We need a tracked inspection robot that drives off a beach, through the surf and along the bottom of harbours and rivers. The customers are port authorities and dam owners. We build to order, about 20 a year, usually one per customer, and each brings their own instruments. So it has to take a 45 kg payload on our usual pallet: four M6 screws, 75 mm across by 100 fore and aft, plus two 6 mm dowels on the centre line, 100 apart. It also carries our imaging sonar (118 mm body, 2.4 kg) and a camera up high. Sonar tilt is 25 degrees either way, camera 25 up and 50 down, set before a dive and not during it.

It works at 30 m, IP68, for 4 hours at an average 190 W, on 36 V like our other kit. It's charged without being opened. Ashore it should do 1.5 m/s and climb a 20 degree ramp with the payload on. It must clear a 60 mm stone between the tracks and weigh at least 15 kg in sea water, or the surf throws it about. Four people carry it, so 85 kg at most without payload. Ready to dive, it has to fit a van bay 1,400 long, 650 wide and 750 high. People will grab whatever sticks up, so allow for 100 N there.

Under water it's driven down a 5 mm tether, which must stay out of the tracks; ashore it's radio. Someone standing beside it must be able to stop it, and it must stop by itself within a second of losing the operator. Fuses and drive adjustments should be reachable on the quay without stripping the machine. Aim for £30,000 to build, without the sonar.

---

**What the ramp, the surf and 30 m ask**

1. *Load cases.* I size for the limits: 85 kg plus 45 kg is 130 kg, or 1,275 N.
   - Ramp, with a tenth of the load as rolling resistance: 1,275 × (0.342 + 0.094) = 556 N.
   - Turning on the spot at a friction of 0.7, with 592 mm of track on the ground and 420 mm between tracks: 0.7 × 1,275 × 592 / 4 / 420 = 314 N a track.
   - Pressure: 1,025 × 9.81 × 30 = 0.30 MPa.

**A dry box between two wet tracks**

2. *Hull.* One sealed tub, 260 × 732 mm, lies between the tracks with its belly 72 mm up. It is milled from 6061-T6 plate. Welded sheet would warp at the seal faces, and a casting needs a pattern that 20 a year hardly repay. The 8 mm floor spans 224 mm: 0.5 × 0.30 × 224² / 8² = 118 MPa, against a yield of about 275. The thick metal also supplies weight in water.

3. *Batteries inside the track loops.* Two 400 Wh packs, each about 191 × 85 × 66 mm, would lengthen the hull. Ribbed housings on its flanks use dead space instead. The price is that a pack change needs the track and sprocket off, so charging goes through a deck connector.

**Getting torque out without letting water in**

4. *Motors across the hull, with chains.* A motor, gearhead and brake on each sprocket's axis would be simplest, but each unit is 198 mm long and the hull is 224 wide inside. So the units lie one behind the other, and 06B chains reach the rear shafts. Slotted feet tension the chains.
   - Each 720 W motor gives 1.91 N m × 15 × 30/17 × 0.89 = 45 N m at the sprocket. At the 130 mm cord radius that is 346 N a track.
   - The ramp needs 278 N. The turn needs 314 N plus 64 N of rolling resistance, which is above the rating but about half of the 769 N peak.
   - At the 100 N m peak the chain pulls 2.2 kN (wheel radius 45.5 mm), against the gearhead's 3 kN radial rating. The gearhead then gives about 57 N m of its 70.
   - The 2 N m brake holds 2 × 26.5 = 53 N m at each sprocket. Standing on the ramp asks 28, since rolling resistance doesn't count there.

5. *Shaft and seals.* A stone of 20 mm carried round a wheel lengthens the belt's path by 14 mm. The cords give 100 N/mm, so a strand set to 200 N rises to 1.6 kN, and a wheel takes 3.2 kN.
   - The sprocket overhangs two bearings 38 mm apart. The outer one takes 3.2 × 92/38 = 7.7 kN, against 11 kN static.
   - The 25 mm stainless shaft sees 3,200 × 54 / 1,534 = 113 MPa there, against a yield of about 205.
   - Two 10 bar lip seals run on a replaceable stainless sleeve, behind a labyrinth against sand.

**Tracks that live with sand**

6. *Belt.* Hinged plates would put dozens of pins in sand. I choose an endless rubber belt, 152 mm wide, with four polyester cord bands and a glass-fibre batten in every bar. The cords are also the recoil spring. Five rows of windows let sand out, and the middle row takes the teeth of the sprocket.

7. *Wheels and tension.* Idlers and road wheels are twin acetal discs that run between the belt's fins, on flooded polymer bushes and fixed 20 mm stainless axles. An M8 jack screw draws each idler forward, and a key reaches it from the bow through a track window. The axles stand in blocks on 8 mm side plates, so their threads never enter the pressure hull.

**Eyes, payload and tether**

8. *Frame.* Two 25 mm tube hoops guard the sonar, carry the top plate and serve as lifting points. An eye for a shackle is welded to each stern bend, 105 mm behind the straight top: with a payload the weight lies some 45 mm behind that top, and strops merely slung round it would slide. Sonar and camera tilt on clamped pivots. Sealed servos would add cost for a setting made before the dive.

9. *Mast.* A 20 × 2 mm tube lifts out on one pin. 100 N at the antenna tip, 190 mm above its socket, gives 19,000 / 464 = 41 MPa. The pin's hole, 19 mm down in the socket, governs: 13,800 / 257 = 54 MPa, or about 160 with a notch factor of 3, against a yield of about 275.

10. *Payload and access.* The pallet bolts to a flush drive hatch in the after deck, low and between the axles. Under it lie the chains. A second cover opens over the power board, and a third over the main fuses. A single big lid would mean removing the hoops for every fuse.

11. *Tether.* It runs under the top plate, through a grip that takes its pull, then through rings on a glass-fibre rod that reaches 220 mm behind the tracks.
   - The rod is 14 mm thick for a grab at its tip: 100 × 680 / 269 = 253 MPa, under half of what pultruded glass-fibre stands. At 6 mm, 100 × 680 / 21 = 3,200 MPa would break it.
   - Pulled sideways, it loads the two M5 screws of its socket, 32 mm apart, with 100 × 700 / 32 = 2.2 kN each, or 155 MPa in shear. They must be of class 70, which yields in shear at about 260.

12. *Leads and stopping.* The sonar, lamp, camera, tether and stop button leads use wet-mate deck connectors with different pin counts, so only the two antenna leads, whose coaxial plugs are alike, can be swapped; they need marking. The stop button stands on the top plate, 155 mm above the tops of the running tracks; on the deck it would lie 43 mm below them, and they could catch an arm. The button and a 0.2 s watchdog lie in series with the contactor coil and both brakes.

**How it is made, at 20 a year**

- Hull, lid, covers, housings, blocks: milled 6061-T6, hard anodised. Seal faces and bores are cut in one set-up where they must agree.
- Axles, shafts, sleeves: turned 316.
- Hubs, cartridges: turned 6061-T6.
- Side and top plates: laser-cut, then drilled and tapped.
- Hoops: bent, then welded to laser-cut feet, cheeks and strop eyes.
- Tray, cradle, yoke, lamp bracket: 4 mm 5052, cut flat; all but the tray are bent.
- Wheel discs: routed acetal sheet.
- Tracks: compression-moulded EPDM, on the one large tool.
- Bought: motors, gearheads, chains, bearings, seals, packs, computer cards, connectors, sonar.

**Order of assembly**

1. Shaft cartridges, chain wheels, drive units and chains into the hull.
2. Packs and housings; then the electronics tray.
3. Lid and front cover; then front plate, anodes, hoops and sonar cradle.
4. Side plates, tensioners, sprockets, idlers.
5. Draw the idler back, lift the track on, fit the road wheel under its slack, and tighten the jack.
6. Lamp, sonar, top plate with the stop button, mast, rod.
7. Tension the chains, plug the power board, and close the electronics cover and drive hatch last.

For service, those two and the front cover come off without disturbing the lid.

**Check against the brief**

- Payload 45 kg on the given pattern: met at rest, up to 150 mm high under the tether's rings; shocks ashore to be tested. Taking the hatch opening as a full 192 × 202 mm rectangle, its plate, 8 mm thick there, sees about 54 MPa at 30 m, of the 275 at yield, and the payload's 441 N adds 4 per cent to the sea's 11.6 kN.
- 30 m, IP68: to be pressure-tested, once the lid between its three openings has been worked out.
- 4 h at 190 W, 36 V: 800 / 190 = 4.2 h, to be tested. Packs that lose more than 5 per cent fall short. Age and cold take more than that, so the packs and their housings have to grow before release.
- Charging closed: met, through the 5-pin deck connector.
- 1.5 m/s: met by calculation on the level; 136 rpm gives 1.85. On descents steeper than 5 degrees the computer has to hold it to 1, to stop in time; it has the tilt sensor for this, but the software isn't part of this design.
- 20 degree ramp: torque met, 36 of 45 N m. Grip on weed to be tested.
- 60 mm stone: met between the tracks, 72, or 64 with the 8 mm cleats sunk in.
- Size: met; 1,242 long with the sonar fully down, 572 wide, 681 high.
- 85 kg: to be weighed. The budget is 65 kg, but my estimate for the parts as drawn is 75.
- 15 kg in water: about 46 litres displaced leaves 18 kg at the budget mass. To be tested.
- Tilts: met; sonar 30 each way, camera 30 up and 60 down.
- 100 N grab: met in the mast tube, at about 160 MPa of 275, and at the tip of the tether's rod, at 253. The mounts of beacon, lamp and stop button have still to be calculated. Slip of the tilt clamps is to be tested.
- Tether clear of the tracks: to be tested in surf.
- Sonar, 5 mm tether, radio: the first two fit their clamps and guides; radio range to be tested.
- Stop within 1 s: to be tested. The geared rotors, tracks and wheels act like another 20 kg or so, and a hard ramp hardly slows the tracks, so from full speed down the ramp the brakes' 815 N would need 150 × 1.85 / (815 − 436) = 0.73 s. Held to 1 m/s there, they need 150 × 1 / (815 − 436) = 0.4 s; at 5 degrees they stop full speed in 150 × 1.85 / (815 − 111) = 0.39 s. On the ramp that takes a grip of 764 / 1,198 = 0.64; the speed limit for a slippery one has to be worked out. The watchdog is set to act 0.2 s after the computer's heartbeat ends. That leaves 1 − 0.4 − 0.2 = 0.4 s for the brakes to close and for the software, which isn't part of this design, to end the heartbeat when the operator is lost; a watchdog of 0.5 s would leave 0.1.
- Stop from beside it: the button on the top plate does this; reaching it on a moving robot is to be tested.
- Quay access: met for the fuses in the hull and the track tension, and for the chains once the payload is off; missed for the packs and the fuses inside them. Each pack's lead needs a fuse under the front cover that blows before the pack's own. At the motors' peak a pack gives (2 × 25 + 3) / 2 = 26.5 A, and its own fuse is 30 A, which leaves no room for a smaller one between. So the pack's own has to grow; both ratings, and a place for the holder, have to be worked out with the pack's maker.
- £30,000: not costed; it needs a priced parts list. Hand-set tilts, stock chains and parts cut from stock serve it; the hull's milling and the track mould work against it.

Weak spots, and what they need:

- A rock that lifts the belt 33 mm under a battery housing brings the fins against it. The housing needs a wear strip there.
- A 20 mm stone carried round an idler brings the 13 mm neck of its axle close to yield, even when the axle is well tightened. The neck and its M16 thread must be thicker, or the steel stronger than 316, and the axle must then pass a load test.
- Fully down, the sonar's nose stands 37 mm ahead of the hoops, which must reach further forward.
- Hung from its single eye, the robot lies about 13 degrees stern down, and steeper with a payload. Four strops lift it level: two round the hoops, ahead of the top plate, and two shackled to the stern eyes.

The model that follows doesn't have the pack fuses under the front cover. We won't release it until they are in, the packs have grown, the first three weak spots are mended and the software holds the speed downhill.

design.py (build123d, millimetres) builds the pieces and their assembly, and ends with product, the parts list, where each made piece names the folder of its shop programs. Its other words: bodies: what moves as one, the first standing still; joins: how the copies of a body hold; joints: a tree, each at 0 in the pose drawn; stops: copies that meet at the end of a range; couples: gears, screws, belts and cables; rolls: how it runs on the floor; cables: drawn only; order: each copy with the way it comes from, and how far; show: about six seconds of the product at work; along: threaded on before the wire is fixed; carries: the load of its use; yearly: how many are made in a year; spec: the ratings, loads, sizes and flows of such a product; drives: what moves each axis; tools: tool points with their payload. Part 1 of 4:

FILE: design.py
"""Tracked amphibious inspection robot. The bow points to -y, and the robot's left side lies at +x."""

import functools
import math

from build123d import *

# ---------------------------------------------------------------- sizes
LEFT, RIGHT = SIDES = (1, -1)
LEAD_IN = 0.5
SLIP = 0.06  # taken off a spigot that slides into its bore

# Tracks and wheels
TEETH, RUN_PITCHES = 40, 29
BELT_R, TRACK_W, TRACK_X = 130, 152, 210  # BELT_R is the line of the cords
BELT_IN, BELT_OUT = 5, 2  # rubber inside and outside that line
PITCH = 2 * math.pi * BELT_R / TEETH
ROWS = TEETH + 2 * RUN_PITCHES
WINDOW_W, WINDOW_L, WINDOW_DRAFT, WINDOW_LEAD, WINDOW_STEP = 13, 10.5, 1.6, 1.2, 27
CLEAT_H, CLEAT_BASE, CLEAT_TIP = 8, 9, 4
FIN_H, FIN_T, FIN_BASE, FIN_TIP = 24, 5, (27, 52), (42, 50)  # they let the belt wander 1.6 each way on the twin wheels
PLY_T, PLY_COVER, PLY_XS = 1, 2, [WINDOW_STEP * k for k in (-1.5, -0.5, 0.5, 1.5)]  # cords between the windows
PLY_W = WINDOW_STEP - WINDOW_W - 2 * PLY_COVER
BATTEN = (TRACK_W, 5, 3)  # across every bar, under the cords
AXLE_Y, AXLE_Z = RUN_PITCHES * PITCH / 2, BELT_R + BELT_OUT + CLEAT_H
WHEEL_D, WHEEL_T, WHEEL_HOLE_D, WHEEL_HOLE_R = 2 * (BELT_R - BELT_IN), 12, 58, 80
TOOTH_W, TOOTH_FLANK, TOOTH_H, TOOTH_TIP, TOOTH_ROOT_R = 9, 6, 9, 5, 1.7
TOOTH_T, TOOTH_TIP_T, TOOTH_TAPER = 8, 3, 30  # across the belt: a tooth finds a window that is 5 off, and seats with 2.5 each side
ROAD_D, ROAD_HOLE_D, ROAD_HOLE_R, ROAD_Y = 160, 34, 54, -62
ROAD_Z = AXLE_Z - (WHEEL_D - ROAD_D) / 2
TWIN_GAP, HUB_D, HUB_PILOT_D, HUB_PCD, HUB_FLANGE_T, HUB_RING_T = 28, 68, 36, 52, 5, 8
TWIN_FACE = TWIN_GAP / 2 + WHEEL_T
HUB_ENDS = (-TWIN_FACE - HUB_RING_T, TWIN_FACE + 2 * HUB_FLANGE_T)
AXLE_D, AXLE_L, AXLE_THREAD, AXLE_THREAD_L, AXLE_SHOULDER_D = 20, 98, 16, 24, 30
AXLE_KEY, AXLE_KEY_DEPTH = 10, 7  # the hexagon socket that an axle is tightened by
BUSH_D, BUSH_L, BUSH_FLANGE_D, BUSH_FLANGE_T, END_PLAY = 23, 30, 30, 1.5, 0.2
COLLAR_D, COLLAR_L, PIN_D, COTTER_DROP, COTTER_R = 32, 16, 6, 34, 13

# Hull, lid and covers
HULL_W, BOW, STERN, BELLY, RIM = 260, -360, 372, 72, 198
HULL_L, HULL_Y, HULL_X = STERN - BOW, (BOW + STERN) / 2, HULL_W / 2
WALL, FLOOR, INNER_R, CORNER_R = 18, 8, 20, 6
FLANK_POCKET, FLANK_POCKET_AT, FLANK_DRAINS = (312, 82, 11), (-178, 137), [(-120, 99), (-100, 175)]  # behind the side plates
STERN_RECESS = (192, 58, 9)
PILLAR, PILLAR_AT = (28, 12, 5), (26, 51)  # it bears the lid between its openings against the water's pressure
CORD, GROOVE_W, GROOVE_DEPTH = 3.53, 4.7, 2.7  # ISO 3601 face groove
LID_T, LID_POCKET, LID_SEAL_IN, LID_SCREW_IN, LID_SCREW_SINK = 18, 8, 14, 6.5, 7
DECK = RIM + LID_T
LID_SCREWS = [(s * (HULL_X - LID_SCREW_IN), HULL_Y + 86.5 * k) for s in SIDES for k in range(-4, 5)] + [
    (85 * k, HULL_Y + s * (HULL_L / 2 - LID_SCREW_IN)) for s in SIDES for k in (-1, 0, 1)]
COVER_WALL, COVER_ROOF, COVER_EDGE, COVER_R, COVER_SEAL_IN, COVER_SCREW_IN, COVER_GRIP = 20, 5, 3, 10, 15.5, 8, 9
FRONT_COVER, FRONT_COVER_AT = (232, 124, 24), (0, BOW + 62)  # width, length, height; middle
TOP_COVER, TOP_COVER_AT = (146, 198, 14), (-45, 13)
ACCESS_D = 9  # through the front cover, to the lid's screws under it
RECESS, RECESS_AT = (66, 180), (75, 20)
LID_HOLLOW, LID_HOLLOW_AT = (200, 136), (0, -160)
HATCH_HEAD, HATCH_TONGUE = (228, 196, 356), (136, 118)  # width, front and rear end; the tongue lies between the hoops' feet
HATCH_T, HATCH_SPIGOT, HATCH_LEDGE, HATCH_SEAL_IN, HATCH_SCREW_IN, HATCH_PLAY = 6, 2, 18, 13, 6.5, 0.2
HATCH_BOSS_D, HATCH_BOSS_H = 16, 10  # under the payload's blind holes
PORT_D, PORT_PITCH = 11.11, 1.27  # 7/16-20 UNF of the wet-mate connectors
PORTS = {"sonar": (0, -195), "lamp": (85, -170), "camera": (-60, -205), "tether": (55, -210),
         "enable": (64, -18), "charge": (86, -50), "payload": (86, 12), "stop": (75, 82)}
PINS = {"sonar": 8, "lamp": 2, "camera": 6, "tether": 4, "enable": 3, "charge": 5, "payload": 10, "stop": 7}  # no plug fits another port
COAX_PORTS = {"satellite": (-85, -165), "radio": (-40, -150)}
STOP_AT, STOP_STROKE = (70, -147), 4  # on the top plate, clear above the running tracks
PAYLOAD_KG, PAYLOAD_Y, PAYLOAD_GRID, DOWEL_D = 45, 245, (75, 100), 6
VENT_AT, GAUGE_AT = (90, 44), (60, 44)
NOSE_T, NOSE_TOP, NOSE_STEP_Z, NOSE_STEP = 8, 204, 118, 1.5
NOSE_SLOT, NOSE_SLOT_X, NOSE_SLOT_Z, NOSE_SLOT_DEPTH = (78, 22), 84, 95, 2
NOSE_SCREWS = [(-14, 104), (14, 104), (-104, NOSE_SLOT_Z), (104, NOSE_SLOT_Z)]
LATCH_X, LATCH_Z, LATCH_HOLES, KEEPER_Z = -70, 227, (-5, 5), 197

# Side plates and what they carry
SIDE_T, SIDE_ENDS, SIDE_R = 8, (BOW - NOSE_T, 18), 16
SIDE_X = HULL_X + SIDE_T
SIDE_SCREWS = [(y, z) for y in (-350, -220, -130, -8) for z in (86, 188)]
BLOCK_T, BOSS_D, BOSS_H = 16, 36, 32
SLIDER_ENDS, SLIDER_W, SLIDER_T, SLIDER_SCREWS, SLIDER_SCREWS_Y = (-44, 70), 84, 11.9, (44, 64), 32  # along y from the idler's axle
SHOULDER_D, SHOULDER_L = 8, 12  # the shoulder of ISO 7379 8 x 12
TENSION = (-6, 42)  # the slots' travel toward the stern; 38 lets the track's fins pass the idler's rim
TAUT, SLACK = -1, 34  # where the taut track ends that travel, and the road wheel while it is on
ROAD_BLOCK, ROAD_BLOCK_SCREWS = (72, 42), (54, 26)
LUG, LUG_SCREWS = (16, 70, 28), 56
LUG_Y = SIDE_ENDS[0] + LUG[0] / 2
JACK_X, JACK_OFFSET, JACK_D, JACK_NUT_L = TRACK_X - 2 * WINDOW_STEP, 15, 8, 20  # a hexagon key reaches it from the bow, through a window of the track
ANODE_X, ANODE_Z, ANODE_SCREWS = 55, 160, 44  # on the stern

# Ribbed battery housings
POD, POD_Y, POD_WALL, POD_ROOF, POD_R = (224, 118, 60), 134, 16, 5, 8
POD_Z = BELLY + POD[1] / 2
POD_ROOM, POD_ROOM_R, POD_SINK = (POD[0] - 2 * POD_WALL, POD[1] - 2 * POD_WALL), 9, 14
POD_SEAL_IN, POD_SCREW_IN = 11.8, 4.8
POD_SCREWS = [(58 * k, s * (POD[1] / 2 - POD_SCREW_IN)) for s in SIDES for k in (-1.5, -0.5, 0.5, 1.5)] + [
    (s * (POD[0] / 2 - POD_SCREW_IN), 32 * k) for s in SIDES for k in SIDES]
RIB_COUNT, RIB_STEP, RIB_W, RIB_H, RIB_L = 8, 13, 6, 6, 198
PACK_T, PAD_T = 65.5, 5  # twenty cells 21700 stand in three nested rows, 159 x 58 x 70, with their protection board beside them
PACK_PLUG_AT, PACK_PLUG, PACK_SOCKET_DEPTH, PACK_GRIP, PACK_WINDOW = (55, POD_Z), (18, 10, 26), 8, 0.05, (26, 20)  # XT60

# Output shaft and its cartridge, along the axle from the hull's face
SHAFT_D, SHAFT_SHOULDER_D, BEARING_D, BEARING_W, BEARINGS_Z = 25, 30, 47, 16, (-20, 18)
BEARING_END, CARTRIDGE_NOSE = BEARINGS_Z[1] + BEARING_W, BEARINGS_Z[0] - 4
SHAFT_SEAT_D, SHAFT_END_D = SHAFT_D + 0.01, SHAFT_D - 0.03  # k5 under the bearings, f7 under hub, sleeve and chain wheel
SPIGOT_D, FLANGE_D, FLANGE_T, FLANGE_PCD, BARREL_D, BARREL_END, LIP_D = 56, 92, 10, 78, 66, 44, 41
RETAINER_END, RETAINER_PCD, RETAINER_BORE, RETAINER_SINK = 62, 56, 34, 5
SEAL_D, SEAL_W, SEALS_Z, SLEEVE_D = 42, 7, (47, 54.5), 30
RING_CORD, SPIGOT_RING_Z, RETAINER_RING_Z = 2.5, -7, 39
SPROCKET_Z = TRACK_X - HULL_X
DRIVE_HUB_ENDS, DRIVE_HUB_D, DRIVE_FLANGE_D, DRIVE_FLANGE_T, DRIVE_PCD = (64, 102), 44, 94, 8, 78
SKIRT_L, SKIRT_GAP = 8, 0.5
KEY_W, KEY_H, KEY_SINK, KEYS = 8, 7, 4, ((82, 32), (-39, 25))  # DIN 6885; middle and length
SHAFT_TIP, SHAFT_DIMPLE = 128, (10, 8)

# Chain stage and drive unit
LINK, ROLLER_D, TOOTH_PLATE_T, STOCK_HUB_L, WHEEL_TEETH, PINION_TEETH = 9.525, 6.35, 5.3, 28, 30, 17  # ISO 606 06B-1
CHAIN_FACE_X, CHAIN_HUB_D, PINION_D, PINION_L = 104, 45, 32, 22  # both sprockets have their teeth flush with this face, and their hubs inboard
CHAIN_X = CHAIN_FACE_X - TOOTH_PLATE_T / 2
CHAINS = {LEFT: (42, 85.8), RIGHT: (64, 191.8)}  # links, centre distance
GEAR_RATIO, UNIT_X, GEARHEAD_D, UNIT_PILOT_D, UNIT_PCD, OUTPUT_D, OUTPUT_L = 15, 76, 70, 50, 62, 16, 28
UNIT_FACES = (-66, -142, -164)  # back of gearhead, motor and brake; the unit ends 8 short of the other side's chain
ENCODER_D, ENCODER_L, ENCODER_ARM = 24, 10, (6, 32, 3)  # sunk flush in the brake's back, with an arm out to its socket
MOTOR_SOCKET, BRAKE_SOCKET, ENCODER_SOCKET = (10, 46, UNIT_FACES[1] + 16), (5, 33, UNIT_FACES[1] - 8), (7, 33, UNIT_FACES[2] + 3)  # ahead, up, along
CHAIN_WHEEL_ENDS, PINION_ENDS = [(CHAIN_FACE_X - length - x, CHAIN_FACE_X - x) for x, length in ((HULL_X, STOCK_HUB_L), (UNIT_X, PINION_L))]
MOTOR_FLANGE, MOTOR_FLANGE_T, MOTOR_NOTCH, MOTOR_PCD, MOTOR_PILOT_D, MOTOR_SHAFT_D, ADAPTER_T = 80, 6, 14, 90, 60, 10, 8
BRACKET_W, BRACKET_T, FOOT_W, FOOT_T, FOOT_L, FOOT_SCREWS, FOOT_SCREWS_Z, FOOT_TRAVEL = 76, 10, 112, 8, 57, 88, (-31, -48), 6
RAIL_W, RAIL_R = FOOT_W - FOOT_SCREWS, 10  # a foot slides on two rails of the hull; its screws lie under the hatch and the electronics cover
FOOT_Z, HEAT_PAD, HEAT_PAD_Z = 94, (64, 52, 2), -106  # the motor lies on a gap pad, on a plinth of the hull's floor
PLINTH_Z = AXLE_Z - MOTOR_FLANGE / 2 - HEAT_PAD[2]

# Electronics
TRAY, TRAY_Y, TRAY_Z, TRAY_T, TRAY_BOSS_D = (200, 364), -138, 90, 4, 20
TRAY_TOP = TRAY_Z + TRAY_T
TRAY_SCREWS = [(s * 78, y) for s in SIDES for y in (-86, -236)]
STACK_AT, SPACER_H, STACK_FOOT_H, PCB_T = (55, -10), 15.24, 8, 1.6
SPREADER_T = STACK_FOOT_H + TRAY_T - HEAT_PAD[2]  # the computer's heat spreader reaches through the tray to a gap pad, on a third plinth
CARD, STACK_HOLES = (90.2, 95.9), [(40, 42.86), (-40, 42.86), (36.2, -42.86), (-37.46, -42.86)]  # PC/104
BOARD, BOARD_AT, BOARD_HOLES = (90, 110), (-52, -10), (80, 100)  # under the electronics cover
TRAY_WINDOWS = [((72, 66), STACK_AT), ((50, 80), (-60, BOARD_AT[1]))]
FAN, FAN_T, FAN_BORE, FAN_HOLES, FAN_X, FAN_Z = 60, 10, 56, 50, -1.5, 136.5  # it blows between the cards, onto the hull's wall
FAN_FOOT_L, FAN_FOOT_SCREWS = 28, [(-21, -20), (-21, 20)]
DRIVER_AT, DRIVER_HOLES = (45, -156), (56, 92)
CONTACTOR_AT, BUS_AT, FUSES_AT, EAR_HOLES = (0, -232), (-42, -280), (42, -280), 54  # both fused blocks lie under the front cover
FUSED_BLOCK, FUSE_STEP = (42, 44), 13
BOARD_PLUGS = {"supply": (-14, -45), "coil": (14, -46), "sonar": (37, -33), "camera": (37, -20), "lamp": (37, -9), "leak": (37, 13),
               "enable": (-37, -32), "left brake": (14, 46), "right brake": (-14, 46), "command": (-37, 30), "computer": (-37, -16),
               "flood": (37, 24), "payload": (37, 37), "stop": (-37, -2), "packs": (-37, 12), "link": (1, -46)}
PROBES = {"leak": [(0, -332, BELLY + FLOOR), (0, 342, BELLY + FLOOR)], "flood": [(0, -312, TRAY_TOP), (BOARD_AT[0], 37, TRAY_TOP)]}
DRYER_AT = (-60, -318)  # in the front cover's roof
CARDS = ("Computer", "Network switch", "Video encoder", "Tether interface", "Radio card")

# Hoops and top frame
HOOP_D, HOOP_WALL, HOOP_R, HOOP_STERN_R, HOOP_X = 25, 3, 105, 120, 94
HOOP_Z, HOOP_BOW_Y, HOOP_LEG_Y = 282, -432, 157
HOOP_LOW, HOOP_TOP = HOOP_Z - HOOP_R, HOOP_Z + HOOP_R
HOOP_DRAIN_D, HOOP_DRAIN_IN = 4, 16  # from each end of the tube
STROP_EYE_T, STROP_EYE_W, STROP_EYE_REACH, STROP_EYE_D = 8, 28, 16, 13  # on the stern bends, for the shackles of the stern strops
PAD_FOOT_T, PAD_FOOT_D, PAD_FOOT_SCREWS, PAD_FOOT_EAR, TUBE_SHORT = 8, 48, 52, 18, 1
CHEEK_T, CHEEK_BACK = 6, -388
CHEEK_IN, CHEEK_OUT = HOOP_X - CHEEK_T / 2, HOOP_X + CHEEK_T / 2
TOP_PLATE, TOP_PLATE_Y, TOP_PLATE_T = (210, 266), -148, 6
TOP_Z = HOOP_TOP + HOOP_D / 2
TOP_FACE = TOP_Z + TOP_PLATE_T
MEMBER_YS, MEMBER_L, MEMBER_W, MEMBER_H, MEMBER_WEB, MEMBER_GAP, MEMBER_SCREWS = (-205, -89), 208, 36, 36, 12, 2, (144, 22)
EYE_AT, EYE_STUD, TIE_Y = (0, MEMBER_YS[1]), 35, -335  # the eye takes the recovery rope; two strops round the hoops and two on the stern eyes hoist it level
SADDLES, SADDLE_SCREWS, ROPE_D = [(30, -26), (70, -26)], 16, 5

# Sonar, about its pivot
SONAR_PIVOT, SONAR_DIP, SONAR_SWING, SONAR_CLAMP_R = (-432, 253), 7, 30, 36
SHEET_T, BEND_R = 4, 4
CRADLE_TOP, CRADLE_ENDS, SONAR_H = 28, (-60, 58), 94
SONAR_D, SONAR_NOSE_D, SONAR_FACE, SONAR_ENDS = 118, 98, -100, (-56, 78)
RING_D, RING_T, RING_YS, RING_SCREWS, RING_EDGE, SLIT_W, SLIT_Y = 138, 24, (-44, 42), 118, 2, 3.5, -50

# Mast, camera, lamp and beacon
MAST_Y, MAST_D, MAST_WALL, MAST_L = -247, 20, 2, 230
SOCKET_D, SOCKET_H, SOCKET_NECK_D, SOCKET_DEPTH, SOCKET_PCD, DRAIN_D = 48, 55, 32, 70, 34, 8
MAST_COLLAR_D, MAST_COLLAR_H, MAST_PIN_Z, TAB_Z, ARM_T, ARM_W = 46, 30, 11, 16, 12, 24
BEACON_Y, BEACON_D, BEACON_EYE_D = -175, 30, 44
COLLAR_Z = TOP_FACE + SOCKET_H
MAST_Z = COLLAR_Z + MAST_COLLAR_H - SOCKET_DEPTH  # on the floor of its socket
MAST_KEYS, MAST_SLOT, MAST_SLOT_FLARE, MAST_PIN_HOLE = (4.5, 15.5), (3.2, 20), 2, 6.5  # two screws' tips turn it so that the pin finds its hole
BAR_W, BAR_T, BAR_ENDS, BAR_SOCKET, BAR_NOSE_R, BAR_TAIL = 62, 23, (-110, 60), 18, 6, (16, 12)  # along y from the mast
BAR_Z = MAST_Z + MAST_L - BAR_SOCKET
STUB_Y, PUCK_Y, STEM_D = -46, 35, 14
CAMERA_PIVOT, CAMERA_SWING, CAMERA_CLAMP_R, CAMERA_PIVOT_Z = (-334, 577), (-30, 60), 22, -39
CAMERA = dict(width=92, height=70, length=68, corner=8, bore=54, depth=58, bezel_d=70, bezel_l=24, cheek=10, edge=3, blend=9)
LAMP = dict(width=50, height=50, length=50, corner=5, bore=36, depth=30, bezel_d=46, bezel_l=16)
BEZEL_SPIGOT, BEZEL_WALL, BEZEL_RIM, BEZEL_CORD, BEZEL_RING_Z, BEZEL_LOCK_Z, BEZEL_LOCK_DEPTH = 18, 4, 5, 2, -13, -4, 1.5
RELIEF, RELIEF_L, RELIEF_SLOPE = 1, 7.5, 30  # the O-ring passes the set screws' holes untouched, and is led into the bore behind them
PANE_T, PANE_RING_T, PANE_RING_W = 5, 4, 3.5
YOKE_W, YOKE_SCREWS = 22, 36
LAMP_AT, LAMP_BRACKET_Y, LAMP_BRACKET_W, LAMP_BRACKET_L, LAMP_SCREWS, LAMP_SCREW_Y, LAMP_BOLTS = (135, -490, 327), -464, 40, 56, 20, -451, 20

# Stern rod
ROD_AT, ROD_RISE, ROD_D, ROD_ENDS, GUIDES, GUIDE_DROP, GUIDE_BORE = (-44, 369), 8, 14, (-24, 706), (251, 453, 675), 23, 21
ROD_BLOCK, ROD_BLOCK_SCREWS, ROD_LOCKS = (32, 52, 48), 32, (-12, 12)
TETHER_D, GRIP_DROP, GRIP_AXIS, GRIP_ENDS = 5, 12, (-12, 5), (24, 114)  # the tether's grip, about its screw

# Metric threads, coarse but for M12: pitch, tap drill, clearance hole, counterbore
METRIC = {3: (0.5, 2.5, 3.4, 6.5), 4: (0.7, 3.3, 4.5, 8), 5: (0.8, 4.2, 5.5, 9.5), 6: (1, 5, 6.6, 11),
          8: (1.25, 6.8, 9, 15), 10: (1.5, 8.5, 11, 18), 12: (1.5, 10.5, 13, 20), 16: (2, 14, 17, 26)}
COUNTERSINK = 2.24  # in diameters, ISO 10642


# ---------------------------------------------------------------- features that several pieces share
UP, DOWN = (Align.CENTER, Align.CENTER, Align.MIN), (Align.CENTER, Align.CENTER, Align.MAX)
CUT = Mode.SUBTRACT
FLIP = Rot(180, 0, 0)


def outward(side, x, y, z):
    """A frame on that side of the robot: Z points outward, Y up."""
    return Location(Plane((side * x, y, z), x_dir=(0, side, 0), z_dir=(side, 0, 0)))


def ahead(x, y, z):
    """A frame whose Z points to the bow, Y up."""
    return Location(Plane((x, y, z), x_dir=(1, 0, 0), z_dir=(0, -1, 0)))


def polar(diameter, count, start=0):
    return [Rot(0, 0, start + 360 * k / count) * Pos(diameter / 2, 0, 0) for k in range(count)]


def corners(across, along):
    return [(i * across / 2, j * along / 2) for i in SIDES for j in SIDES]


def barrel(diameter, start, end, mode=Mode.ADD):
    with Locations((0, 0, start)):
        Cylinder(diameter / 2, end - start, align=UP, mode=mode)


def drilled(diameter, depth):
    Cylinder(diameter / 2, depth, align=DOWN, mode=CUT)


def clearance(size, depth, sink=0):
    drilled(METRIC[size][2], depth)
    if sink:
        drilled(METRIC[size][3], sink)


def countersunk(size, depth):
    drilled(METRIC[size][2], depth)
    Cone(size / 2, COUNTERSINK * size / 2, (COUNTERSINK - 1) * size / 2, align=DOWN, mode=CUT)


def tapped(size, depth):
    """A blind thread, with its tap drill two pitches deeper."""
    drilled(size, depth)
    drilled(METRIC[size][1], depth + 2 * METRIC[size][0])


def ring_groove(diameter, cord, z):
    """The groove of an O-ring that seals in a bore of that diameter, squeezed by a fifth."""
    revolve(section((diameter / 2 - 0.8 * cord, z - 0.68 * cord), (diameter / 2 + 1, z - 0.68 * cord),
                    (diameter / 2 + 1, z + 0.68 * cord), (diameter / 2 - 0.8 * cord, z + 0.68 * cord)), Axis.Z, mode=CUT)


def section(*points):
    """A half section through (radius, z) points, to revolve about Z."""
    with BuildSketch(Plane.XZ) as sketch:
        Polygon(*points, align=None)
    return sketch.sketch


def rounded(width, length, radius, z=0, at=(0, 0)):
    with BuildSketch(Plane.XY.offset(z)) as sketch:
        with Locations(at):
            RectangleRounded(width, length, radius)
    return sketch.sketch


def hexagon(across, z):
    with BuildSketch(Plane.XY.offset(z)) as sketch:
        RegularPolygon(across / 2, 6, major_radius=False)
    return sketch.sketch


def seal_track(width, length, radius, z=0):
    """The groove for a face seal whose middle line is a rounded rectangle."""
    with BuildSketch(Plane.XY.offset(z)) as sketch:
        RectangleRounded(width + GROOVE_W, length + GROOVE_W, radius + GROOVE_W / 2)
        RectangleRounded(width - GROOVE_W, length - GROOVE_W, radius - GROOVE_W / 2, mode=CUT)
    return sketch.sketch


def rims(part, *which):
    """The round edges about Z that have the given (diameter, z)."""
    return [e for e in part.edges().filter_by(GeomType.CIRCLE)
            if any(abs(e.radius - d / 2) < 0.003 and (e.arc_center - Vector(0, 0, z)).length < 0.003 for d, z in which)]


def bent_section(width, top):
    """The web and both bends of a sheet-metal channel whose legs point down, across X."""
    outer = BEND_R + SHEET_T
    with BuildSketch(Plane.XZ) as sketch:
        with Locations((0, top - 2 * outer)):
            RectangleRounded(width, 4 * outer, outer)
            RectangleRounded(width - 2 * SHEET_T, 4 * outer - 2 * SHEET_T, BEND_R, mode=CUT)
        with Locations((0, top - outer)):
            Rectangle(2 * width, 4 * outer, align=(Align.CENTER, Align.MAX), mode=CUT)
    return sketch.sketch


def clamp_slot(radius, start, end, size):
    """A curved slot whose ends stop a screw of that size at the two angles."""
    width = METRIC[size][2]
    spare = math.degrees((width - size) / 2 / radius)
    with BuildSketch() as sketch:
        with BuildLine(mode=Mode.PRIVATE) as line:
            CenterArc((0, 0), radius, start + spare, end - start - 2 * spare)
        SlotArc(line.wire(), width)
    return sketch.sketch


# ---------------------------------------------------------------- tracks and wheels
def station(row):
    """The frame on the belt's middle line so many pitches from the top of the sprocket: Z out, Y along."""
    lap, row = divmod(row % ROWS, ROWS / 2)
    if row <= RUN_PITCHES:
        return Rot(180 * lap, 0, 0) * Pos(0, AXLE_Y - row * PITCH, BELT_R)
    return Rot(180 * lap, 0, 0) * Pos(0, -AXLE_Y, 0) * Rot((row - RUN_PITCHES) * 360 / TEETH, 0, 0) * Pos(0, 0, BELT_R)


def make_track_ply():  # an endless band of cords that takes the belt's pull, and gives over a stone
    with BuildPart() as ply:
        with BuildSketch(Plane.YZ):
            SlotCenterToCenter(2 * AXLE_Y, 2 * BELT_R + PLY_T)
            SlotCenterToCenter(2 * AXLE_Y, 2 * BELT_R - PLY_T, mode=CUT)
        extrude(amount=PLY_W / 2, both=True)
    return ply.part


def make_track_battens():  # they carry the cords across to the sprocket, and take the push of its teeth
    with BuildPart() as battens:
        with Locations([station(row + 0.5) * Pos(0, 0, -PLY_T / 2) for row in range(ROWS)]):
            Box(*BATTEN, align=DOWN)
    return battens.part


def track_windows():
    """One row of five."""
    inside, outside = -BELT_IN - 1, BELT_OUT + 1
    with BuildPart() as windows:
        with BuildSketch(Plane.YZ):
            low, high = (WINDOW_L - WINDOW_DRAFT) / 2, (WINDOW_L + WINDOW_DRAFT) / 2
            Polygon((-low, inside), (low, inside), (high, outside), (-high, outside), align=None)
        window = extrude(amount=WINDOW_W / 2, both=True, mode=Mode.PRIVATE)
        with Locations([(WINDOW_STEP * k, 0) for k in (-2, -1, 1, 2)]):
            add(window)
        with BuildSketch(Plane.YZ):  # the middle window lies flat on a tooth's flank, and clears its root
            wall = [(WINDOW_L / 2 + WINDOW_LEAD + 1, inside), (WINDOW_L / 2, WINDOW_LEAD - BELT_IN), (WINDOW_L / 2, outside)]
            Polygon(*wall, *[(-y, z) for y, z in wall[::-1]], align=None)
        extrude(amount=WINDOW_W / 2, both=True)
    return windows.part


def make_track(inserts=True):
    windows = track_windows()
    with BuildPart() as cleat:
        with BuildSketch(Plane.YZ):
            Polygon((-CLEAT_BASE / 2, BELT_OUT - 1), (CLEAT_BASE / 2, BELT_OUT - 1), (CLEAT_TIP / 2, BELT_OUT + CLEAT_H),
                    (-CLEAT_TIP / 2, BELT_OUT + CLEAT_H), align=None)
        extrude(amount=TRACK_W / 2, both=True)
    with BuildPart() as fins:  # the two fins of a bar each take one half of its width
        with BuildSketch(Plane.XZ):
            Polygon((FIN_BASE[0], 1 - BELT_IN), (FIN_TIP[0], -BELT_IN - FIN_H), (FIN_TIP[1], -BELT_IN - FIN_H), (FIN_BASE[1], 1 - BELT_IN), align=None)
        fin = extrude(amount=FIN_T)
        add(fin, rotation=(0, 0, 180))
    with BuildPart() as track:
        with BuildSketch(Plane.YZ):
            SlotCenterToCenter(2 * AXLE_Y, 2 * (BELT_R + BELT_OUT))
            SlotCenterToCenter(2 * AXLE_Y, WHEEL_D, mode=CUT)
        extrude(amount=TRACK_W / 2, both=True)
        add([station(row + 0.5) * cleat.part for row in range(0, ROWS, 2)] + [station(row + 0.5) * fins.part for row in range(ROWS)])
        add([station(row) * windows for row in range(ROWS)], mode=CUT)
        if inserts:
            add([Pos(x, 0, 0) * make_track_ply() for x in PLY_XS] + [make_track_battens()], mode=CUT)
    return track.part


def wheel_disc(diameter, hole_d, hole_r, pilot_d, pcd):
    with BuildPart() as disc:
        with BuildSketch():
            Circle(diameter / 2)
            Circle(pilot_d / 2, mode=CUT)
            with PolarLocations(hole_r, 6, start_angle=30):
                Circle(hole_d / 2, mode=CUT)
        extrude(amount=WHEEL_T)
        with Locations((0, 0, WHEEL_T)), Locations(polar(pcd, 6)):
            clearance(6, WHEEL_T)
    return disc.part


def make_sprocket():
    root, tip, middle = WHEEL_D / 2, WHEEL_D / 2 + TOOTH_H, WHEEL_T / 2
    slope = math.tan(math.radians(TOOTH_TAPER))
    with BuildPart() as sprocket:
        with BuildSketch(Plane.XY.offset(middle)) as outline:
            Circle(root)
            with PolarLocations(root, TEETH):
                flank = [(-1, -TOOTH_W / 2), (TOOTH_FLANK, -TOOTH_W / 2), (TOOTH_H, -TOOTH_TIP / 2)]
                Polygon(*flank, *[(r, -t) for r, t in flank[::-1]], align=None)
            fillet([v for v in outline.vertices() if math.hypot(v.X, v.Y) < root + 1], TOOTH_ROOT_R)
            Circle(root - TOOTH_H, mode=CUT)
        extrude(amount=TOOTH_T / 2, both=True)
        taper = [(r, TOOTH_TIP_T / 2 + (tip - r) * slope) for r in (root, tip + 1)]
        for side in SIDES:
            revolve(section(*[(r, middle + side * z) for r, z in (*taper, (tip + 1, WHEEL_T))]), Axis.Z, mode=CUT)
        add(wheel_disc(WHEEL_D, WHEEL_HOLE_D, WHEEL_HOLE_R, DRIVE_HUB_D, DRIVE_PCD))
    return sprocket.part


def make_idler_disc():
    return wheel_disc(WHEEL_D, WHEEL_HOLE_D, WHEEL_HOLE_R, HUB_PILOT_D, HUB_PCD)


def make_road_disc():
    return wheel_disc(ROAD_D, ROAD_HOLE_D, ROAD_HOLE_R, HUB_PILOT_D, HUB_PCD)


def make_wheel_hub():
    pilot, face = HUB_PILOT_D - 0.2, TWIN_FACE + HUB_FLANGE_T
    with BuildPart() as hub:
        barrel(pilot, *HUB_ENDS)
        barrel(HUB_D, TWIN_FACE, face)
        barrel(BUSH_D, *HUB_ENDS, CUT)  # H7 for the bushes
        chamfer(rims(hub, (HUB_D, face), *[(d, z) for d in (pilot, BUSH_D) for z in HUB_ENDS]), LEAD_IN)
        with Locations((0, 0, face)), Locations(polar(HUB_PCD, 6)):
            countersunk(6, HUB_FLANGE_T)
    return hub.part


def bolt_ring(diameter, bore, thickness, pcd, hole):
    with BuildPart() as ring:
        barrel(diameter, 0, thickness)
        barrel(bore, 0, thickness, CUT)
        chamfer(ring.edges().filter_by(GeomType.CIRCLE), LEAD_IN)
        with Locations((0, 0, thickness)), Locations(polar(pcd, 6)):
            drilled(hole, thickness)
    return ring.part


def make_wheel_spacer():
    return bolt_ring(HUB_D, HUB_PILOT_D, TWIN_GAP, HUB_PCD, METRIC[6][2])


def make_wheel_nut_ring():  # tapped M6
    return bolt_ring(HUB_D, HUB_PILOT_D, HUB_RING_T, HUB_PCD, 6)


def make_sprocket_nut_ring():  # tapped M6; its skirt turns round the seal retainer as a labyrinth against sand
    height = SPROCKET_Z - WHEEL_T / 2 - DRIVE_HUB_ENDS[0] + SKIRT_L
    with BuildPart() as ring:
        add(bolt_ring(DRIVE_FLANGE_D, DRIVE_HUB_D, height, DRIVE_PCD, 6))
        barrel(BARREL_D + 2 * SKIRT_GAP, 0, SKIRT_L, CUT)
    return ring.part


def make_bush():
    with BuildPart() as bush:
        barrel(BUSH_D + 0.08, -BUSH_L, 0)
        barrel(BUSH_FLANGE_D, 0, BUSH_FLANGE_T)
        barrel(AXLE_D + 0.08, -BUSH_L, BUSH_FLANGE_T, CUT)
    return bush.part


AXLE_X = SIDE_X + BOSS_H
AXLE_SHOULDER_T = TRACK_X + HUB_ENDS[0] - BUSH_FLANGE_T - END_PLAY - AXLE_X
AXLE_PIN_Z = TRACK_X + HUB_ENDS[1] + BUSH_FLANGE_T + END_PLAY + COLLAR_L / 2 - AXLE_X


def make_axle():
    journal, relief = AXLE_D - SLIP, 4
    with BuildPart() as axle:
        barrel(AXLE_THREAD, -AXLE_THREAD_L, -relief)  # M16
        barrel(AXLE_THREAD - 3, -relief, 0)
        barrel(AXLE_SHOULDER_D, 0, AXLE_SHOULDER_T)
        barrel(journal, AXLE_SHOULDER_T, AXLE_L)
        barrel(AXLE_KEY, AXLE_L - AXLE_KEY_DEPTH - 1, AXLE_L, CUT)
        extrude(hexagon(AXLE_KEY + 0.1, AXLE_L), -AXLE_KEY_DEPTH, mode=CUT)
        chamfer(rims(axle, (journal, AXLE_L)), 1)
        chamfer(rims(axle, (AXLE_THREAD, -AXLE_THREAD_L)), 1.5)
        with Locations((0, 0, AXLE_PIN_Z)):
            Cylinder(PIN_D / 2 + 0.1, AXLE_D, rotation=(90, 0, 0), mode=CUT)
    return axle.part


def make_axle_collar():
    with BuildPart() as collar:
        Cylinder(COLLAR_D / 2, COLLAR_L)
        Cylinder(AXLE_D / 2 + 0.05, COLLAR_L, mode=CUT)
        chamfer(collar.edges().filter_by(GeomType.CIRCLE), LEAD_IN)
        Cylinder(PIN_D / 2 + 0.1, COLLAR_D, rotation=(90, 0, 0), mode=CUT)
    return collar.part


def make_clevis_pin():
    """The head bears at z = 0."""
    with BuildPart() as pin:
        barrel(PIN_D, -COTTER_DROP - 4, 0)
        barrel(PIN_D + 4, 0, 3)
        chamfer(rims(pin, (PIN_D, -COTTER_DROP - 4), (PIN_D + 4, 3)), 1)
        with Locations((0, 0, -COTTER_DROP)):
            Cylinder(1.2, PIN_D, rotation=(0, 90, 0), mode=CUT)
    return pin.part


def make_ring_cotter():
    with BuildPart() as ring:
        with Locations((0, 0, -COTTER_DROP - COTTER_R)):
            Torus(COTTER_R, 0.75, rotation=(90, 0, 0))
    return ring.part


# ---------------------------------------------------------------- hull
def cover_screws(size, at=(0, 0)):
    across, along = size[0] - 2 * COVER_SCREW_IN, size[1] - 2 * COVER_SCREW_IN
    spots = corners(across, along) + (corners(across / 2.5, along) if across > along else corners(across, along / 3))
    return [(at[0] + x, at[1] + y) for x, y in spots]


def cover_room(size):
    return size[0] - 2 * COVER_WALL, size[1] - 2 * COVER_WALL, COVER_R


def cover_seal(size):
    return size[0] - 2 * COVER_SEAL_IN, size[1] - 2 * COVER_SEAL_IN, COVER_R + COVER_WALL - COVER_SEAL_IN


def hatch_outline(inset, z=0):
    """The drive hatch's T, so far inside the edge of its seat."""
    (head_w, neck, rear), (tongue_w, front) = HATCH_HEAD, HATCH_TONGUE
    tongue, head = tongue_w / 2 - inset, head_w / 2 - inset
    half = [(tongue, front + inset), (tongue, neck + inset), (head, neck + inset), (head, rear - inset)]
    with BuildSketch(Plane.XY.offset(z)) as sketch:
        Polygon(*half, *[(-x, y) for x, y in half[::-1]], align=None)
        fillet([v for v in sketch.vertices() if math.dist((abs(v.X), v.Y), half[1]) > 1], COVER_R + HATCH_LEDGE - inset)
        fillet([v for v in sketch.vertices() if math.dist((abs(v.X), v.Y), half[1]) < 1], COVER_R + inset)
    return sketch.sketch


LID_SEAL = (HULL_W - 2 * LID_SEAL_IN, HULL_L - 2 * LID_SEAL_IN, INNER_R + WALL - LID_SEAL_IN)
POD_SEAL = (POD[0] - 2 * POD_SEAL_IN, POD[1] - 2 * POD_SEAL_IN, POD_ROOM_R + POD_WALL - POD_SEAL_IN)
BOW_FOOT_SCREWS = [(s * HOOP_X + k * PAD_FOOT_SCREWS / 2, HOOP_LOW) for s in SIDES for k in SIDES]
DECK_FOOT_SCREWS = [(s * HOOP_X, HOOP_LEG_Y + k * PAD_FOOT_SCREWS / 2) for s in SIDES for k in SIDES]
UNIT_YS = {s: AXLE_Y - CHAINS[s][1] for s in SIDES}
BRACKET_SCREWS = [(s * (UNIT_X + z), UNIT_YS[s] + k * FOOT_SCREWS / 2) for s in SIDES for k in SIDES for z in FOOT_SCREWS_Z]
RAILS = [(s * (UNIT_X + (BRACKET_T - FOOT_L) / 2), UNIT_YS[s] + k * FOOT_SCREWS / 2) for s in SIDES for k in SIDES]
PLINTHS = [(s * (UNIT_X + HEAT_PAD_Z), UNIT_YS[s], PLINTH_Z) for s in SIDES] + [(*STACK_AT, TRAY_Z)]
HATCH_SCREWS = [(s * x, y) for s in SIDES for x, y in (
    (30, HATCH_TONGUE[1] + HATCH_SCREW_IN), (HATCH_TONGUE[0] / 2 - HATCH_SCREW_IN, HOOP_LEG_Y), (80, HATCH_HEAD[1] + HATCH_SCREW_IN),
    *[(HATCH_HEAD[0] / 2 - HATCH_SCREW_IN, y) for y in (246, 306)], *[(x, HATCH_HEAD[2] - HATCH_SCREW_IN) for x in (81, 27)])]
ANODES = [Pos(s * ANODE_X, STERN, ANODE_Z) * Rot(-90, 0, 0) for s in SIDES]
ANODE_BOLTS = [at * Pos(s * ANODE_SCREWS / 2, 0) for at in ANODES for s in SIDES]
PAYLOAD_HOLES = [(x, PAYLOAD_Y + y) for x, y in corners(*PAYLOAD_GRID)]
DOWEL_HOLES = [(0, PAYLOAD_Y + s * PAYLOAD_GRID[1] / 2) for s in SIDES]
DECK_PORTS = [*PORTS.values(), *COAX_PORTS.values(), VENT_AT, GAUGE_AT]


def make_hull():
    """The dry tub, with its underside at z = 0."""
    height = RIM - BELLY
    with BuildPart() as hull:
        extrude(rounded(HULL_W, HULL_L, CORNER_R, at=(0, HULL_Y)), height)
        extrude(rounded(HULL_W - 2 * WALL, HULL_L - 2 * WALL, INNER_R, FLOOR, (0, HULL_Y)), height, mode=CUT)
        extrude(rounded(STERN_RECESS[0], 4 * INNER_R, INNER_R, at=(0, STERN - STERN_RECESS[2] + 2 * INNER_R)), STERN_RECESS[1], mode=CUT)
        for rail in RAILS:
            extrude(rounded(FOOT_L + BRACKET_T, RAIL_W, RAIL_R, FLOOR, rail), FOOT_Z - BELLY - FLOOR)
        for x, y, top in PLINTHS:
            extrude(rounded(*HEAT_PAD[:2], 3, FLOOR, (x, y)), top - BELLY - FLOOR)
        extrude(rounded(*PILLAR, FLOOR, PILLAR_AT), height - FLOOR)
        with Locations(TRAY_SCREWS):
            barrel(TRAY_BOSS_D, FLOOR, TRAY_Z - BELLY)
        extrude(Pos(0, HULL_Y) * seal_track(*LID_SEAL, height), -GROOVE_DEPTH, mode=CUT)
        with Locations([(x, y, z - BELLY) for spots, z in ((LID_SCREWS, RIM), (TRAY_SCREWS, TRAY_Z)) for x, y in spots]):
            tapped(5, 10.5)
        with Locations((0, 0, FOOT_Z - BELLY)), Locations(BRACKET_SCREWS):
            tapped(8, 12.5)
        with Locations((0, 0, -BELLY)), Locations([ahead(x, BOW, z) for x, z in NOSE_SCREWS + BOW_FOOT_SCREWS] + ANODE_BOLTS):
            tapped(6, 12)
        for side in SIDES:
            def flank(y, z):
                return outward(side, HULL_X, y, z - BELLY)

            with Locations(flank(AXLE_Y, AXLE_Z)):
                drilled(SPIGOT_D, WALL + 1)  # H7
                with Locations((0, 0, -1)):
                    Cone(SPIGOT_D / 2, SPIGOT_D / 2 + 1, 1, align=UP, mode=CUT)
                with Locations(polar(FLANGE_PCD, 6)):
                    tapped(6, 12)
            extrude(flank(POD_Y, POD_Z) * rounded(*POD_ROOM, POD_ROOM_R), -POD_SINK, mode=CUT)
            extrude(flank(*PACK_PLUG_AT) * rounded(*PACK_WINDOW, POD_ROOM_R), -WALL, mode=CUT)
            extrude(flank(*FLANK_POCKET_AT) * rounded(*FLANK_POCKET[:2], POD_ROOM_R), -FLANK_POCKET[2], mode=CUT)
            with Locations(flank(POD_Y, POD_Z)), Locations(POD_SCREWS):
                tapped(5, 11.5)
            with Locations([flank(y, z) for y, z in SIDE_SCREWS]):
                tapped(6, 12)
    return hull.part


def make_deck_lid():
    with BuildPart() as lid:
        extrude(rounded(HULL_W, HULL_L, CORNER_R, at=(0, HULL_Y)), LID_T)
        chamfer(lid.edges().group_by(Axis.Z)[-1], 0.8)
        extrude(rounded(*LID_HOLLOW, COVER_R, at=LID_HOLLOW_AT), LID_POCKET, mode=CUT)
        extrude(rounded(*RECESS, COVER_R, LID_T, RECESS_AT), -LID_POCKET, mode=CUT)
        for size, at in ((FRONT_COVER, FRONT_COVER_AT), (TOP_COVER, TOP_COVER_AT)):
            extrude(rounded(*cover_room(size), at=at), LID_T, mode=CUT)
        extrude(hatch_outline(0, LID_T), -HATCH_T, mode=CUT)
        extrude(hatch_outline(HATCH_LEDGE), LID_T, mode=CUT)
        outer, inner = [hatch_outline(HATCH_SEAL_IN - s * GROOVE_W / 2, LID_T - HATCH_T) for s in SIDES]
        extrude(outer - inner, -GROOVE_DEPTH, mode=CUT)
        with Locations((0, 0, LID_T - HATCH_T)), Locations(HATCH_SCREWS):
            tapped(4, 7.5)
        with Locations((0, 0, LID_T)):
            with Locations(LID_SCREWS):
                clearance(5, LID_T, LID_SCREW_SINK)
            with Locations(cover_screws(FRONT_COVER, FRONT_COVER_AT) + cover_screws(TOP_COVER, TOP_COVER_AT)):
                tapped(4, 8.5)
            with Locations(DECK_FOOT_SCREWS):
                tapped(6, 11)
            with Locations(DECK_PORTS):
                drilled(PORT_D, LID_T)
    return lid.part


def make_drive_hatch():  # flush in the after deck, over both chains and their tension screws; it carries the payload
    with BuildPart() as hatch:
        extrude(hatch_outline(HATCH_PLAY), -HATCH_T)
        extrude(hatch_outline(HATCH_LEDGE + 2 * HATCH_PLAY, -HATCH_T), -HATCH_SPIGOT)
        with Locations(PAYLOAD_HOLES + DOWEL_HOLES):
            barrel(HATCH_BOSS_D, -HATCH_T - HATCH_BOSS_H, 0)
        with Locations(PAYLOAD_HOLES):
            tapped(6, 10.5)
        with Locations(DOWEL_HOLES):
            drilled(DOWEL_D, 10)
        with Locations(HATCH_SCREWS):
            countersunk(4, HATCH_T)
    return hatch.part


def cover(size):
    width, length, height = size
    with BuildPart() as lid:
        extrude(rounded(width, length, COVER_R), height)
        chamfer(lid.edges().group_by(Axis.Z)[-1], COVER_EDGE)
        extrude(rounded(*cover_room(size)), height - COVER_ROOF, mode=CUT)
        extrude(seal_track(*cover_seal(size)), GROOVE_DEPTH, mode=CUT)
        with Locations((0, 0, height)), Locations(cover_screws(size)):
            clearance(4, height, height - COVER_GRIP)
    return lid.part


def make_front_cover():
    with BuildPart() as lid:
        add(cover(FRONT_COVER))
        with Locations([(x, y - FRONT_COVER_AT[1]) for x, y in LID_SCREWS if y < BOW + WALL]):
            barrel(ACCESS_D, 0, FRONT_COVER[2], CUT)
        with Locations([ahead(LATCH_X, -FRONT_COVER[1] / 2, LATCH_Z - DECK + k) for k in LATCH_HOLES]):
            tapped(3, 7)
    return lid.part


def make_electronics_cover():
    return cover(TOP_COVER)


def make_front_plate():
    """X across, Y the height over the belly, the back at z = 0."""
    with BuildPart() as plate:
        extrude(rounded(HULL_W, NOSE_TOP - BELLY, 3, at=(0, (NOSE_TOP - BELLY) / 2)), NOSE_T)
        with Locations((0, NOSE_STEP_Z - BELLY, NOSE_T)):
            Box(HULL_W, 3.5, NOSE_STEP, align=DOWN, mode=CUT)
        for side in SIDES:
            extrude(rounded(*NOSE_SLOT, 7, NOSE_T, (side * NOSE_SLOT_X, NOSE_SLOT_Z - BELLY)), -NOSE_SLOT_DEPTH, mode=CUT)
        with Locations((0, -BELLY, NOSE_T)):
            with Locations(NOSE_SCREWS + BOW_FOOT_SCREWS):
                clearance(6, NOSE_T)
            with Locations(NOSE_SCREWS[:2]):
                drilled(METRIC[6][3], NOSE_SLOT_DEPTH)
            with Locations((LATCH_X, KEEPER_Z)):
                drilled(4, NOSE_T)
    return plate.part


SEAL_INWARD = (GROOVE_W - CORD) / 2 + 0.1  # an O-ring is stretched onto the inner wall of its face groove, where the water presses it


def cord_ring(outline):
    path = outline.wire()
    with BuildPart() as ring:
        with BuildSketch(Plane(path @ 0, z_dir=path % 0)):
            Circle(CORD / 2)
        sweep(path=path)
    return ring.part


def face_seal(width, length, radius):
    return cord_ring(rounded(width - 2 * SEAL_INWARD, length - 2 * SEAL_INWARD, radius - SEAL_INWARD))


def make_hatch_seal():
    return cord_ring(hatch_outline(HATCH_SEAL_IN + SEAL_INWARD))


def make_latch():
    """A draw latch: base, lever and bail."""
    drop = LATCH_Z - KEEPER_Z - 2
    with BuildPart() as latch:
        extrude(rounded(16, 20, 2), 2)
        with Locations((-6.5, 2, 2), (6.5, 2, 2)):
            Box(3, 16, 10, align=UP)
        extrude(rounded(16, 8, 2, 9, (0, 13)), 3)
        with BuildSketch(Plane.XY.offset(NOSE_T + 1)):
            with Locations((0, -drop / 2)):
                SlotCenterToCenter(drop, 15, rotation=90)
                SlotCenterToCenter(drop, 11, rotation=90, mode=CUT)
            Rectangle(11, 20, mode=CUT)
        extrude(amount=2)
        with Locations([(0, k, 2) for k in LATCH_HOLES]):
            clearance(3, 2)
    return latch.part


def make_latch_keeper():
    with BuildPart() as keeper:
        barrel(4, -7, 0)
        barrel(7, 0, 3.5)
        barrel(10, 3.5, 5.5)
        chamfer(rims(keeper, (10, 5.5)), 1)
        extrude(hexagon(3, 5.5), -3, mode=CUT)
    return keeper.part


# ---------------------------------------------------------------- side plates, axle blocks and battery housings
SLIDER_BOLTS = [(-AXLE_Y + SLIDER_SCREWS_Y + y, AXLE_Z + z) for y, z in corners(*SLIDER_SCREWS)]
ROAD_BOLTS = [(ROAD_Y + y, ROAD_Z + z) for y, z in corners(*ROAD_BLOCK_SCREWS)]
LUG_BOLTS = [(LUG_Y, AXLE_Z + s * LUG_SCREWS / 2) for s in SIDES]
JACK_LINE = Pos(0, JACK_OFFSET, JACK_X - SIDE_X) * Rot(0, -90, 0)  # in the block and in the lug; Z points to the bow
JACK_LOCK = Pos(0, JACK_OFFSET, LUG[2])


def make_side_plate():
    """X is the robot's y, Y the height over the belly."""
    with BuildPart() as plate:
        extrude(rounded(SIDE_ENDS[1] - SIDE_ENDS[0], RIM - BELLY, SIDE_R, at=(sum(SIDE_ENDS) / 2, (RIM - BELLY) / 2)), SIDE_T)
        with Locations((0, -BELLY, SIDE_T)):
            with Locations(SIDE_SCREWS + FLANK_DRAINS):
                clearance(6, SIDE_T)
            with Locations(SLIDER_BOLTS + ROAD_BOLTS + LUG_BOLTS):
                drilled(6, SIDE_T)
    return plate.part

def make_tension_block():  # it slides on four shoulder screws, and the jack screw draws it forward
    (front, back), boss, rib = SLIDER_ENDS, BOSS_D / 2, JACK_OFFSET + JACK_D + 1
    with BuildPart() as block:
        extrude(rounded(back - front, SLIDER_W, 6, at=((front + back) / 2, 0)), SLIDER_T)
        with BuildSketch() as nut:
            Polygon((front, rib), (front, 2 * JACK_OFFSET - rib), (-boss, -boss - 1), (boss + 1, -boss - 1), (boss + 1, rib), align=None)
            fillet(nut.vertices().filter_by_position(Axis.X, -boss, back), 6)
        extrude(amount=LUG[2])
        barrel(BOSS_D, LUG[2], BOSS_H)
        barrel(AXLE_THREAD, 0, BOSS_H, CUT)
        with BuildSketch():
            with Locations([(SLIDER_SCREWS_Y - sum(TENSION) / 2, s * SLIDER_SCREWS[1] / 2) for s in SIDES]):
                SlotOverall(SLIDER_SCREWS[0] + TENSION[1] - TENSION[0] + SHOULDER_D, SHOULDER_D + 0.1)
        extrude(amount=SLIDER_T, mode=CUT)
        with Locations(JACK_LINE):
            barrel(JACK_D, -front - JACK_NUT_L, -front, CUT)  # M8
            barrel(METRIC[JACK_D][2], -back, -front - JACK_NUT_L, CUT)
    return block.part


def make_slide_screw():
    with BuildPart() as screw:
        barrel(13, 0, 5.5)
        barrel(SHOULDER_D - 0.03, -SHOULDER_L, 0)
        barrel(6, -SHOULDER_L - 11, -SHOULDER_L)
        chamfer(rims(screw, (13, 5.5), (6, -SHOULDER_L - 11)), LEAD_IN)
        extrude(hexagon(4, 5.5), -3.3, mode=CUT)
    return screw.part


def make_road_block():
    with BuildPart() as block:
        extrude(rounded(*ROAD_BLOCK, 6), BLOCK_T)
        barrel(BOSS_D, BLOCK_T, BOSS_H)
        barrel(AXLE_THREAD, 0, BOSS_H, CUT)
        with Locations((0, 0, BLOCK_T)), Locations(corners(*ROAD_BLOCK_SCREWS)):
            clearance(6, BLOCK_T)
    return block.part


def make_jack_lug():
    with BuildPart() as lug:
        extrude(rounded(*LUG[:2], 3), LUG[2])
        with Locations([(0, s * LUG_SCREWS / 2, LUG[2]) for s in SIDES]):
            clearance(6, LUG[2])
        with Locations(JACK_LINE):
            Cylinder(JACK_D / 2 + 0.1, LUG[0], mode=CUT)
        with Locations(JACK_LOCK):
            drilled(5, SIDE_X + LUG[2] - JACK_X)  # M5
    return lug.part


def make_anode():
    with BuildPart() as anode:
        extrude(rounded(ANODE_SCREWS + 24, 24, 11), 12)
        chamfer(anode.edges().group_by(Axis.Z)[-1], 3)
        with Locations([(s * ANODE_SCREWS / 2, 0, 12) for s in SIDES]):
            clearance(6, 12, 5)
    return anode.part


def make_battery_housing():
    with BuildPart() as pod:
        extrude(rounded(*POD[:2], POD_R), POD[2])
        with BuildSketch(Plane.XY.offset(POD[2])):
            with GridLocations(0, RIB_STEP, 1, RIB_COUNT):
                SlotOverall(RIB_L, RIB_W)
        extrude(amount=RIB_H)
        extrude(rounded(*POD_ROOM, POD_ROOM_R), POD[2] - POD_ROOF, mode=CUT)
        extrude(seal_track(*POD_SEAL), GROOVE_DEPTH, mode=CUT)
        with Locations((0, 0, POD[2])), Locations(POD_SCREWS):
            clearance(5, POD[2])
    return pod.part


def make_battery():
    with BuildPart() as pack:
        extrude(rounded(POD_ROOM[0] - 1, POD_ROOM[1] - 1, POD_ROOM_R), PACK_T)
        fillet(pack.edges().filter_by(Axis.Z, reverse=True), 2)
        extrude(rounded(PACK_PLUG[0] - PACK_GRIP, PACK_PLUG[1] - PACK_GRIP, 2, at=(PACK_PLUG_AT[0] - POD_Y, 0)), PACK_SOCKET_DEPTH, mode=CUT)
    return pack.part


def make_battery_plug():  # its lead leaves at a right angle, inside the hull
    with BuildPart() as plug:
        extrude(rounded(*PACK_PLUG[:2], 2, -PACK_SOCKET_DEPTH), PACK_PLUG[2])
    return plug.part


def make_battery_pad():
    with BuildPart() as pad:
        extrude(rounded(POD_ROOM[0] - 12, POD_ROOM[1] - 12, POD_ROOM_R), PAD_T)
    return pad.part


# ---------------------------------------------------------------- output shaft and cartridge
SHAFT_ENDS, SHAFT_STEP = (CHAIN_WHEEL_ENDS[0], SHAFT_TIP), DRIVE_HUB_ENDS[1] - END_PLAY
SHAFT_PIN_Z = DRIVE_HUB_ENDS[1] + END_PLAY + COLLAR_L / 2
KEY_TOP = SHAFT_D / 2 + 3.3  # DIN 6885 hub keyway


def make_cartridge():
    spigot = SPIGOT_D - 0.1
    with BuildPart() as cartridge:
        barrel(spigot, CARTRIDGE_NOSE, 0)
        barrel(FLANGE_D, 0, FLANGE_T)
        barrel(BARREL_D, FLANGE_T, BARREL_END)
        barrel(LIP_D, CARTRIDGE_NOSE, BARREL_END, CUT)
        barrel(BEARING_D, BEARINGS_Z[0], BARREL_END, CUT)  # H7 for 3005 bearings
        chamfer(rims(cartridge, (spigot, CARTRIDGE_NOSE), (BEARING_D, BARREL_END), (FLANGE_D, FLANGE_T)), 1)
        ring_groove(SPIGOT_D, RING_CORD, SPIGOT_RING_Z)
        with Locations((0, 0, FLANGE_T)), Locations(polar(FLANGE_PCD, 6)):
            clearance(6, FLANGE_T)
        with Locations((0, 0, BARREL_END)), Locations(polar(RETAINER_PCD, 4, 45)):
            tapped(4, 8.5)
    return cartridge.part


def make_seal_retainer():
    spigot, start = BEARING_D - SLIP, BEARING_END + END_PLAY
    with BuildPart() as retainer:
        barrel(spigot, start, BARREL_END)
        barrel(BARREL_D, BARREL_END, RETAINER_END)
        barrel(RETAINER_BORE, start, RETAINER_END, CUT)
        barrel(SEAL_D, SEALS_Z[0], RETAINER_END, CUT)  # H8 for seals 30 x 42 x 7
        chamfer(rims(retainer, (spigot, start), (SEAL_D, RETAINER_END)), LEAD_IN)
        ring_groove(BEARING_D, RING_CORD, RETAINER_RING_Z)
        with Locations((0, 0, RETAINER_END)), Locations(polar(RETAINER_PCD, 4, 45)):
            clearance(4, RETAINER_END - BARREL_END, RETAINER_SINK)
    return retainer.part


def key_outline(middle, length):
    with BuildSketch(Plane.YZ.offset(SHAFT_D / 2 - KEY_SINK)) as sketch:
        with Locations((0, middle)):
            SlotOverall(length, KEY_W, rotation=90)
    return sketch.sketch


def make_output_shaft():
    """Its tip takes the same collar and pin as the axles, so that the sprocket comes off without tools."""
    tip = AXLE_D - SLIP
    with BuildPart() as shaft:
        barrel(SHAFT_END_D, SHAFT_ENDS[0], SHAFT_STEP)
        barrel(tip, SHAFT_STEP, SHAFT_TIP)
        barrel(SHAFT_SEAT_D, BEARINGS_Z[0], BEARING_END)
        barrel(SHAFT_SHOULDER_D, BEARINGS_Z[0] + BEARING_W, BEARINGS_Z[1])
        chamfer(rims(shaft, (SHAFT_END_D, SHAFT_ENDS[0]), (SHAFT_END_D, SHAFT_STEP), (tip, SHAFT_TIP)), 1)
        for key in KEYS:
            extrude(key_outline(*key), KEY_H, mode=CUT)
        with Locations((0, 0, SHAFT_TIP)):
            drilled(*SHAFT_DIMPLE)
        with Locations((0, 0, SHAFT_PIN_Z)):
            Cylinder(PIN_D / 2 + 0.1, AXLE_D, rotation=(0, 90, 0), mode=CUT)
    return shaft.part


def make_key(middle, length):
    with BuildPart() as key:
        extrude(key_outline(middle, length), KEY_H)
    return key.part


def sleeve(outside, inside, start, end):
    with BuildPart() as ring:
        barrel(outside, start, end)
        barrel(inside, start, end, CUT)
        chamfer(rims(ring, (outside, end), (inside, start)), LEAD_IN)
    return ring.part


def make_seal_sleeve():
    return sleeve(SLEEVE_D, SHAFT_D, BEARING_END, DRIVE_HUB_ENDS[0])


def make_shaft_spacer():
    return sleeve(SLEEVE_D, SHAFT_D + 0.1, CHAIN_WHEEL_ENDS[1], BEARINGS_Z[0])
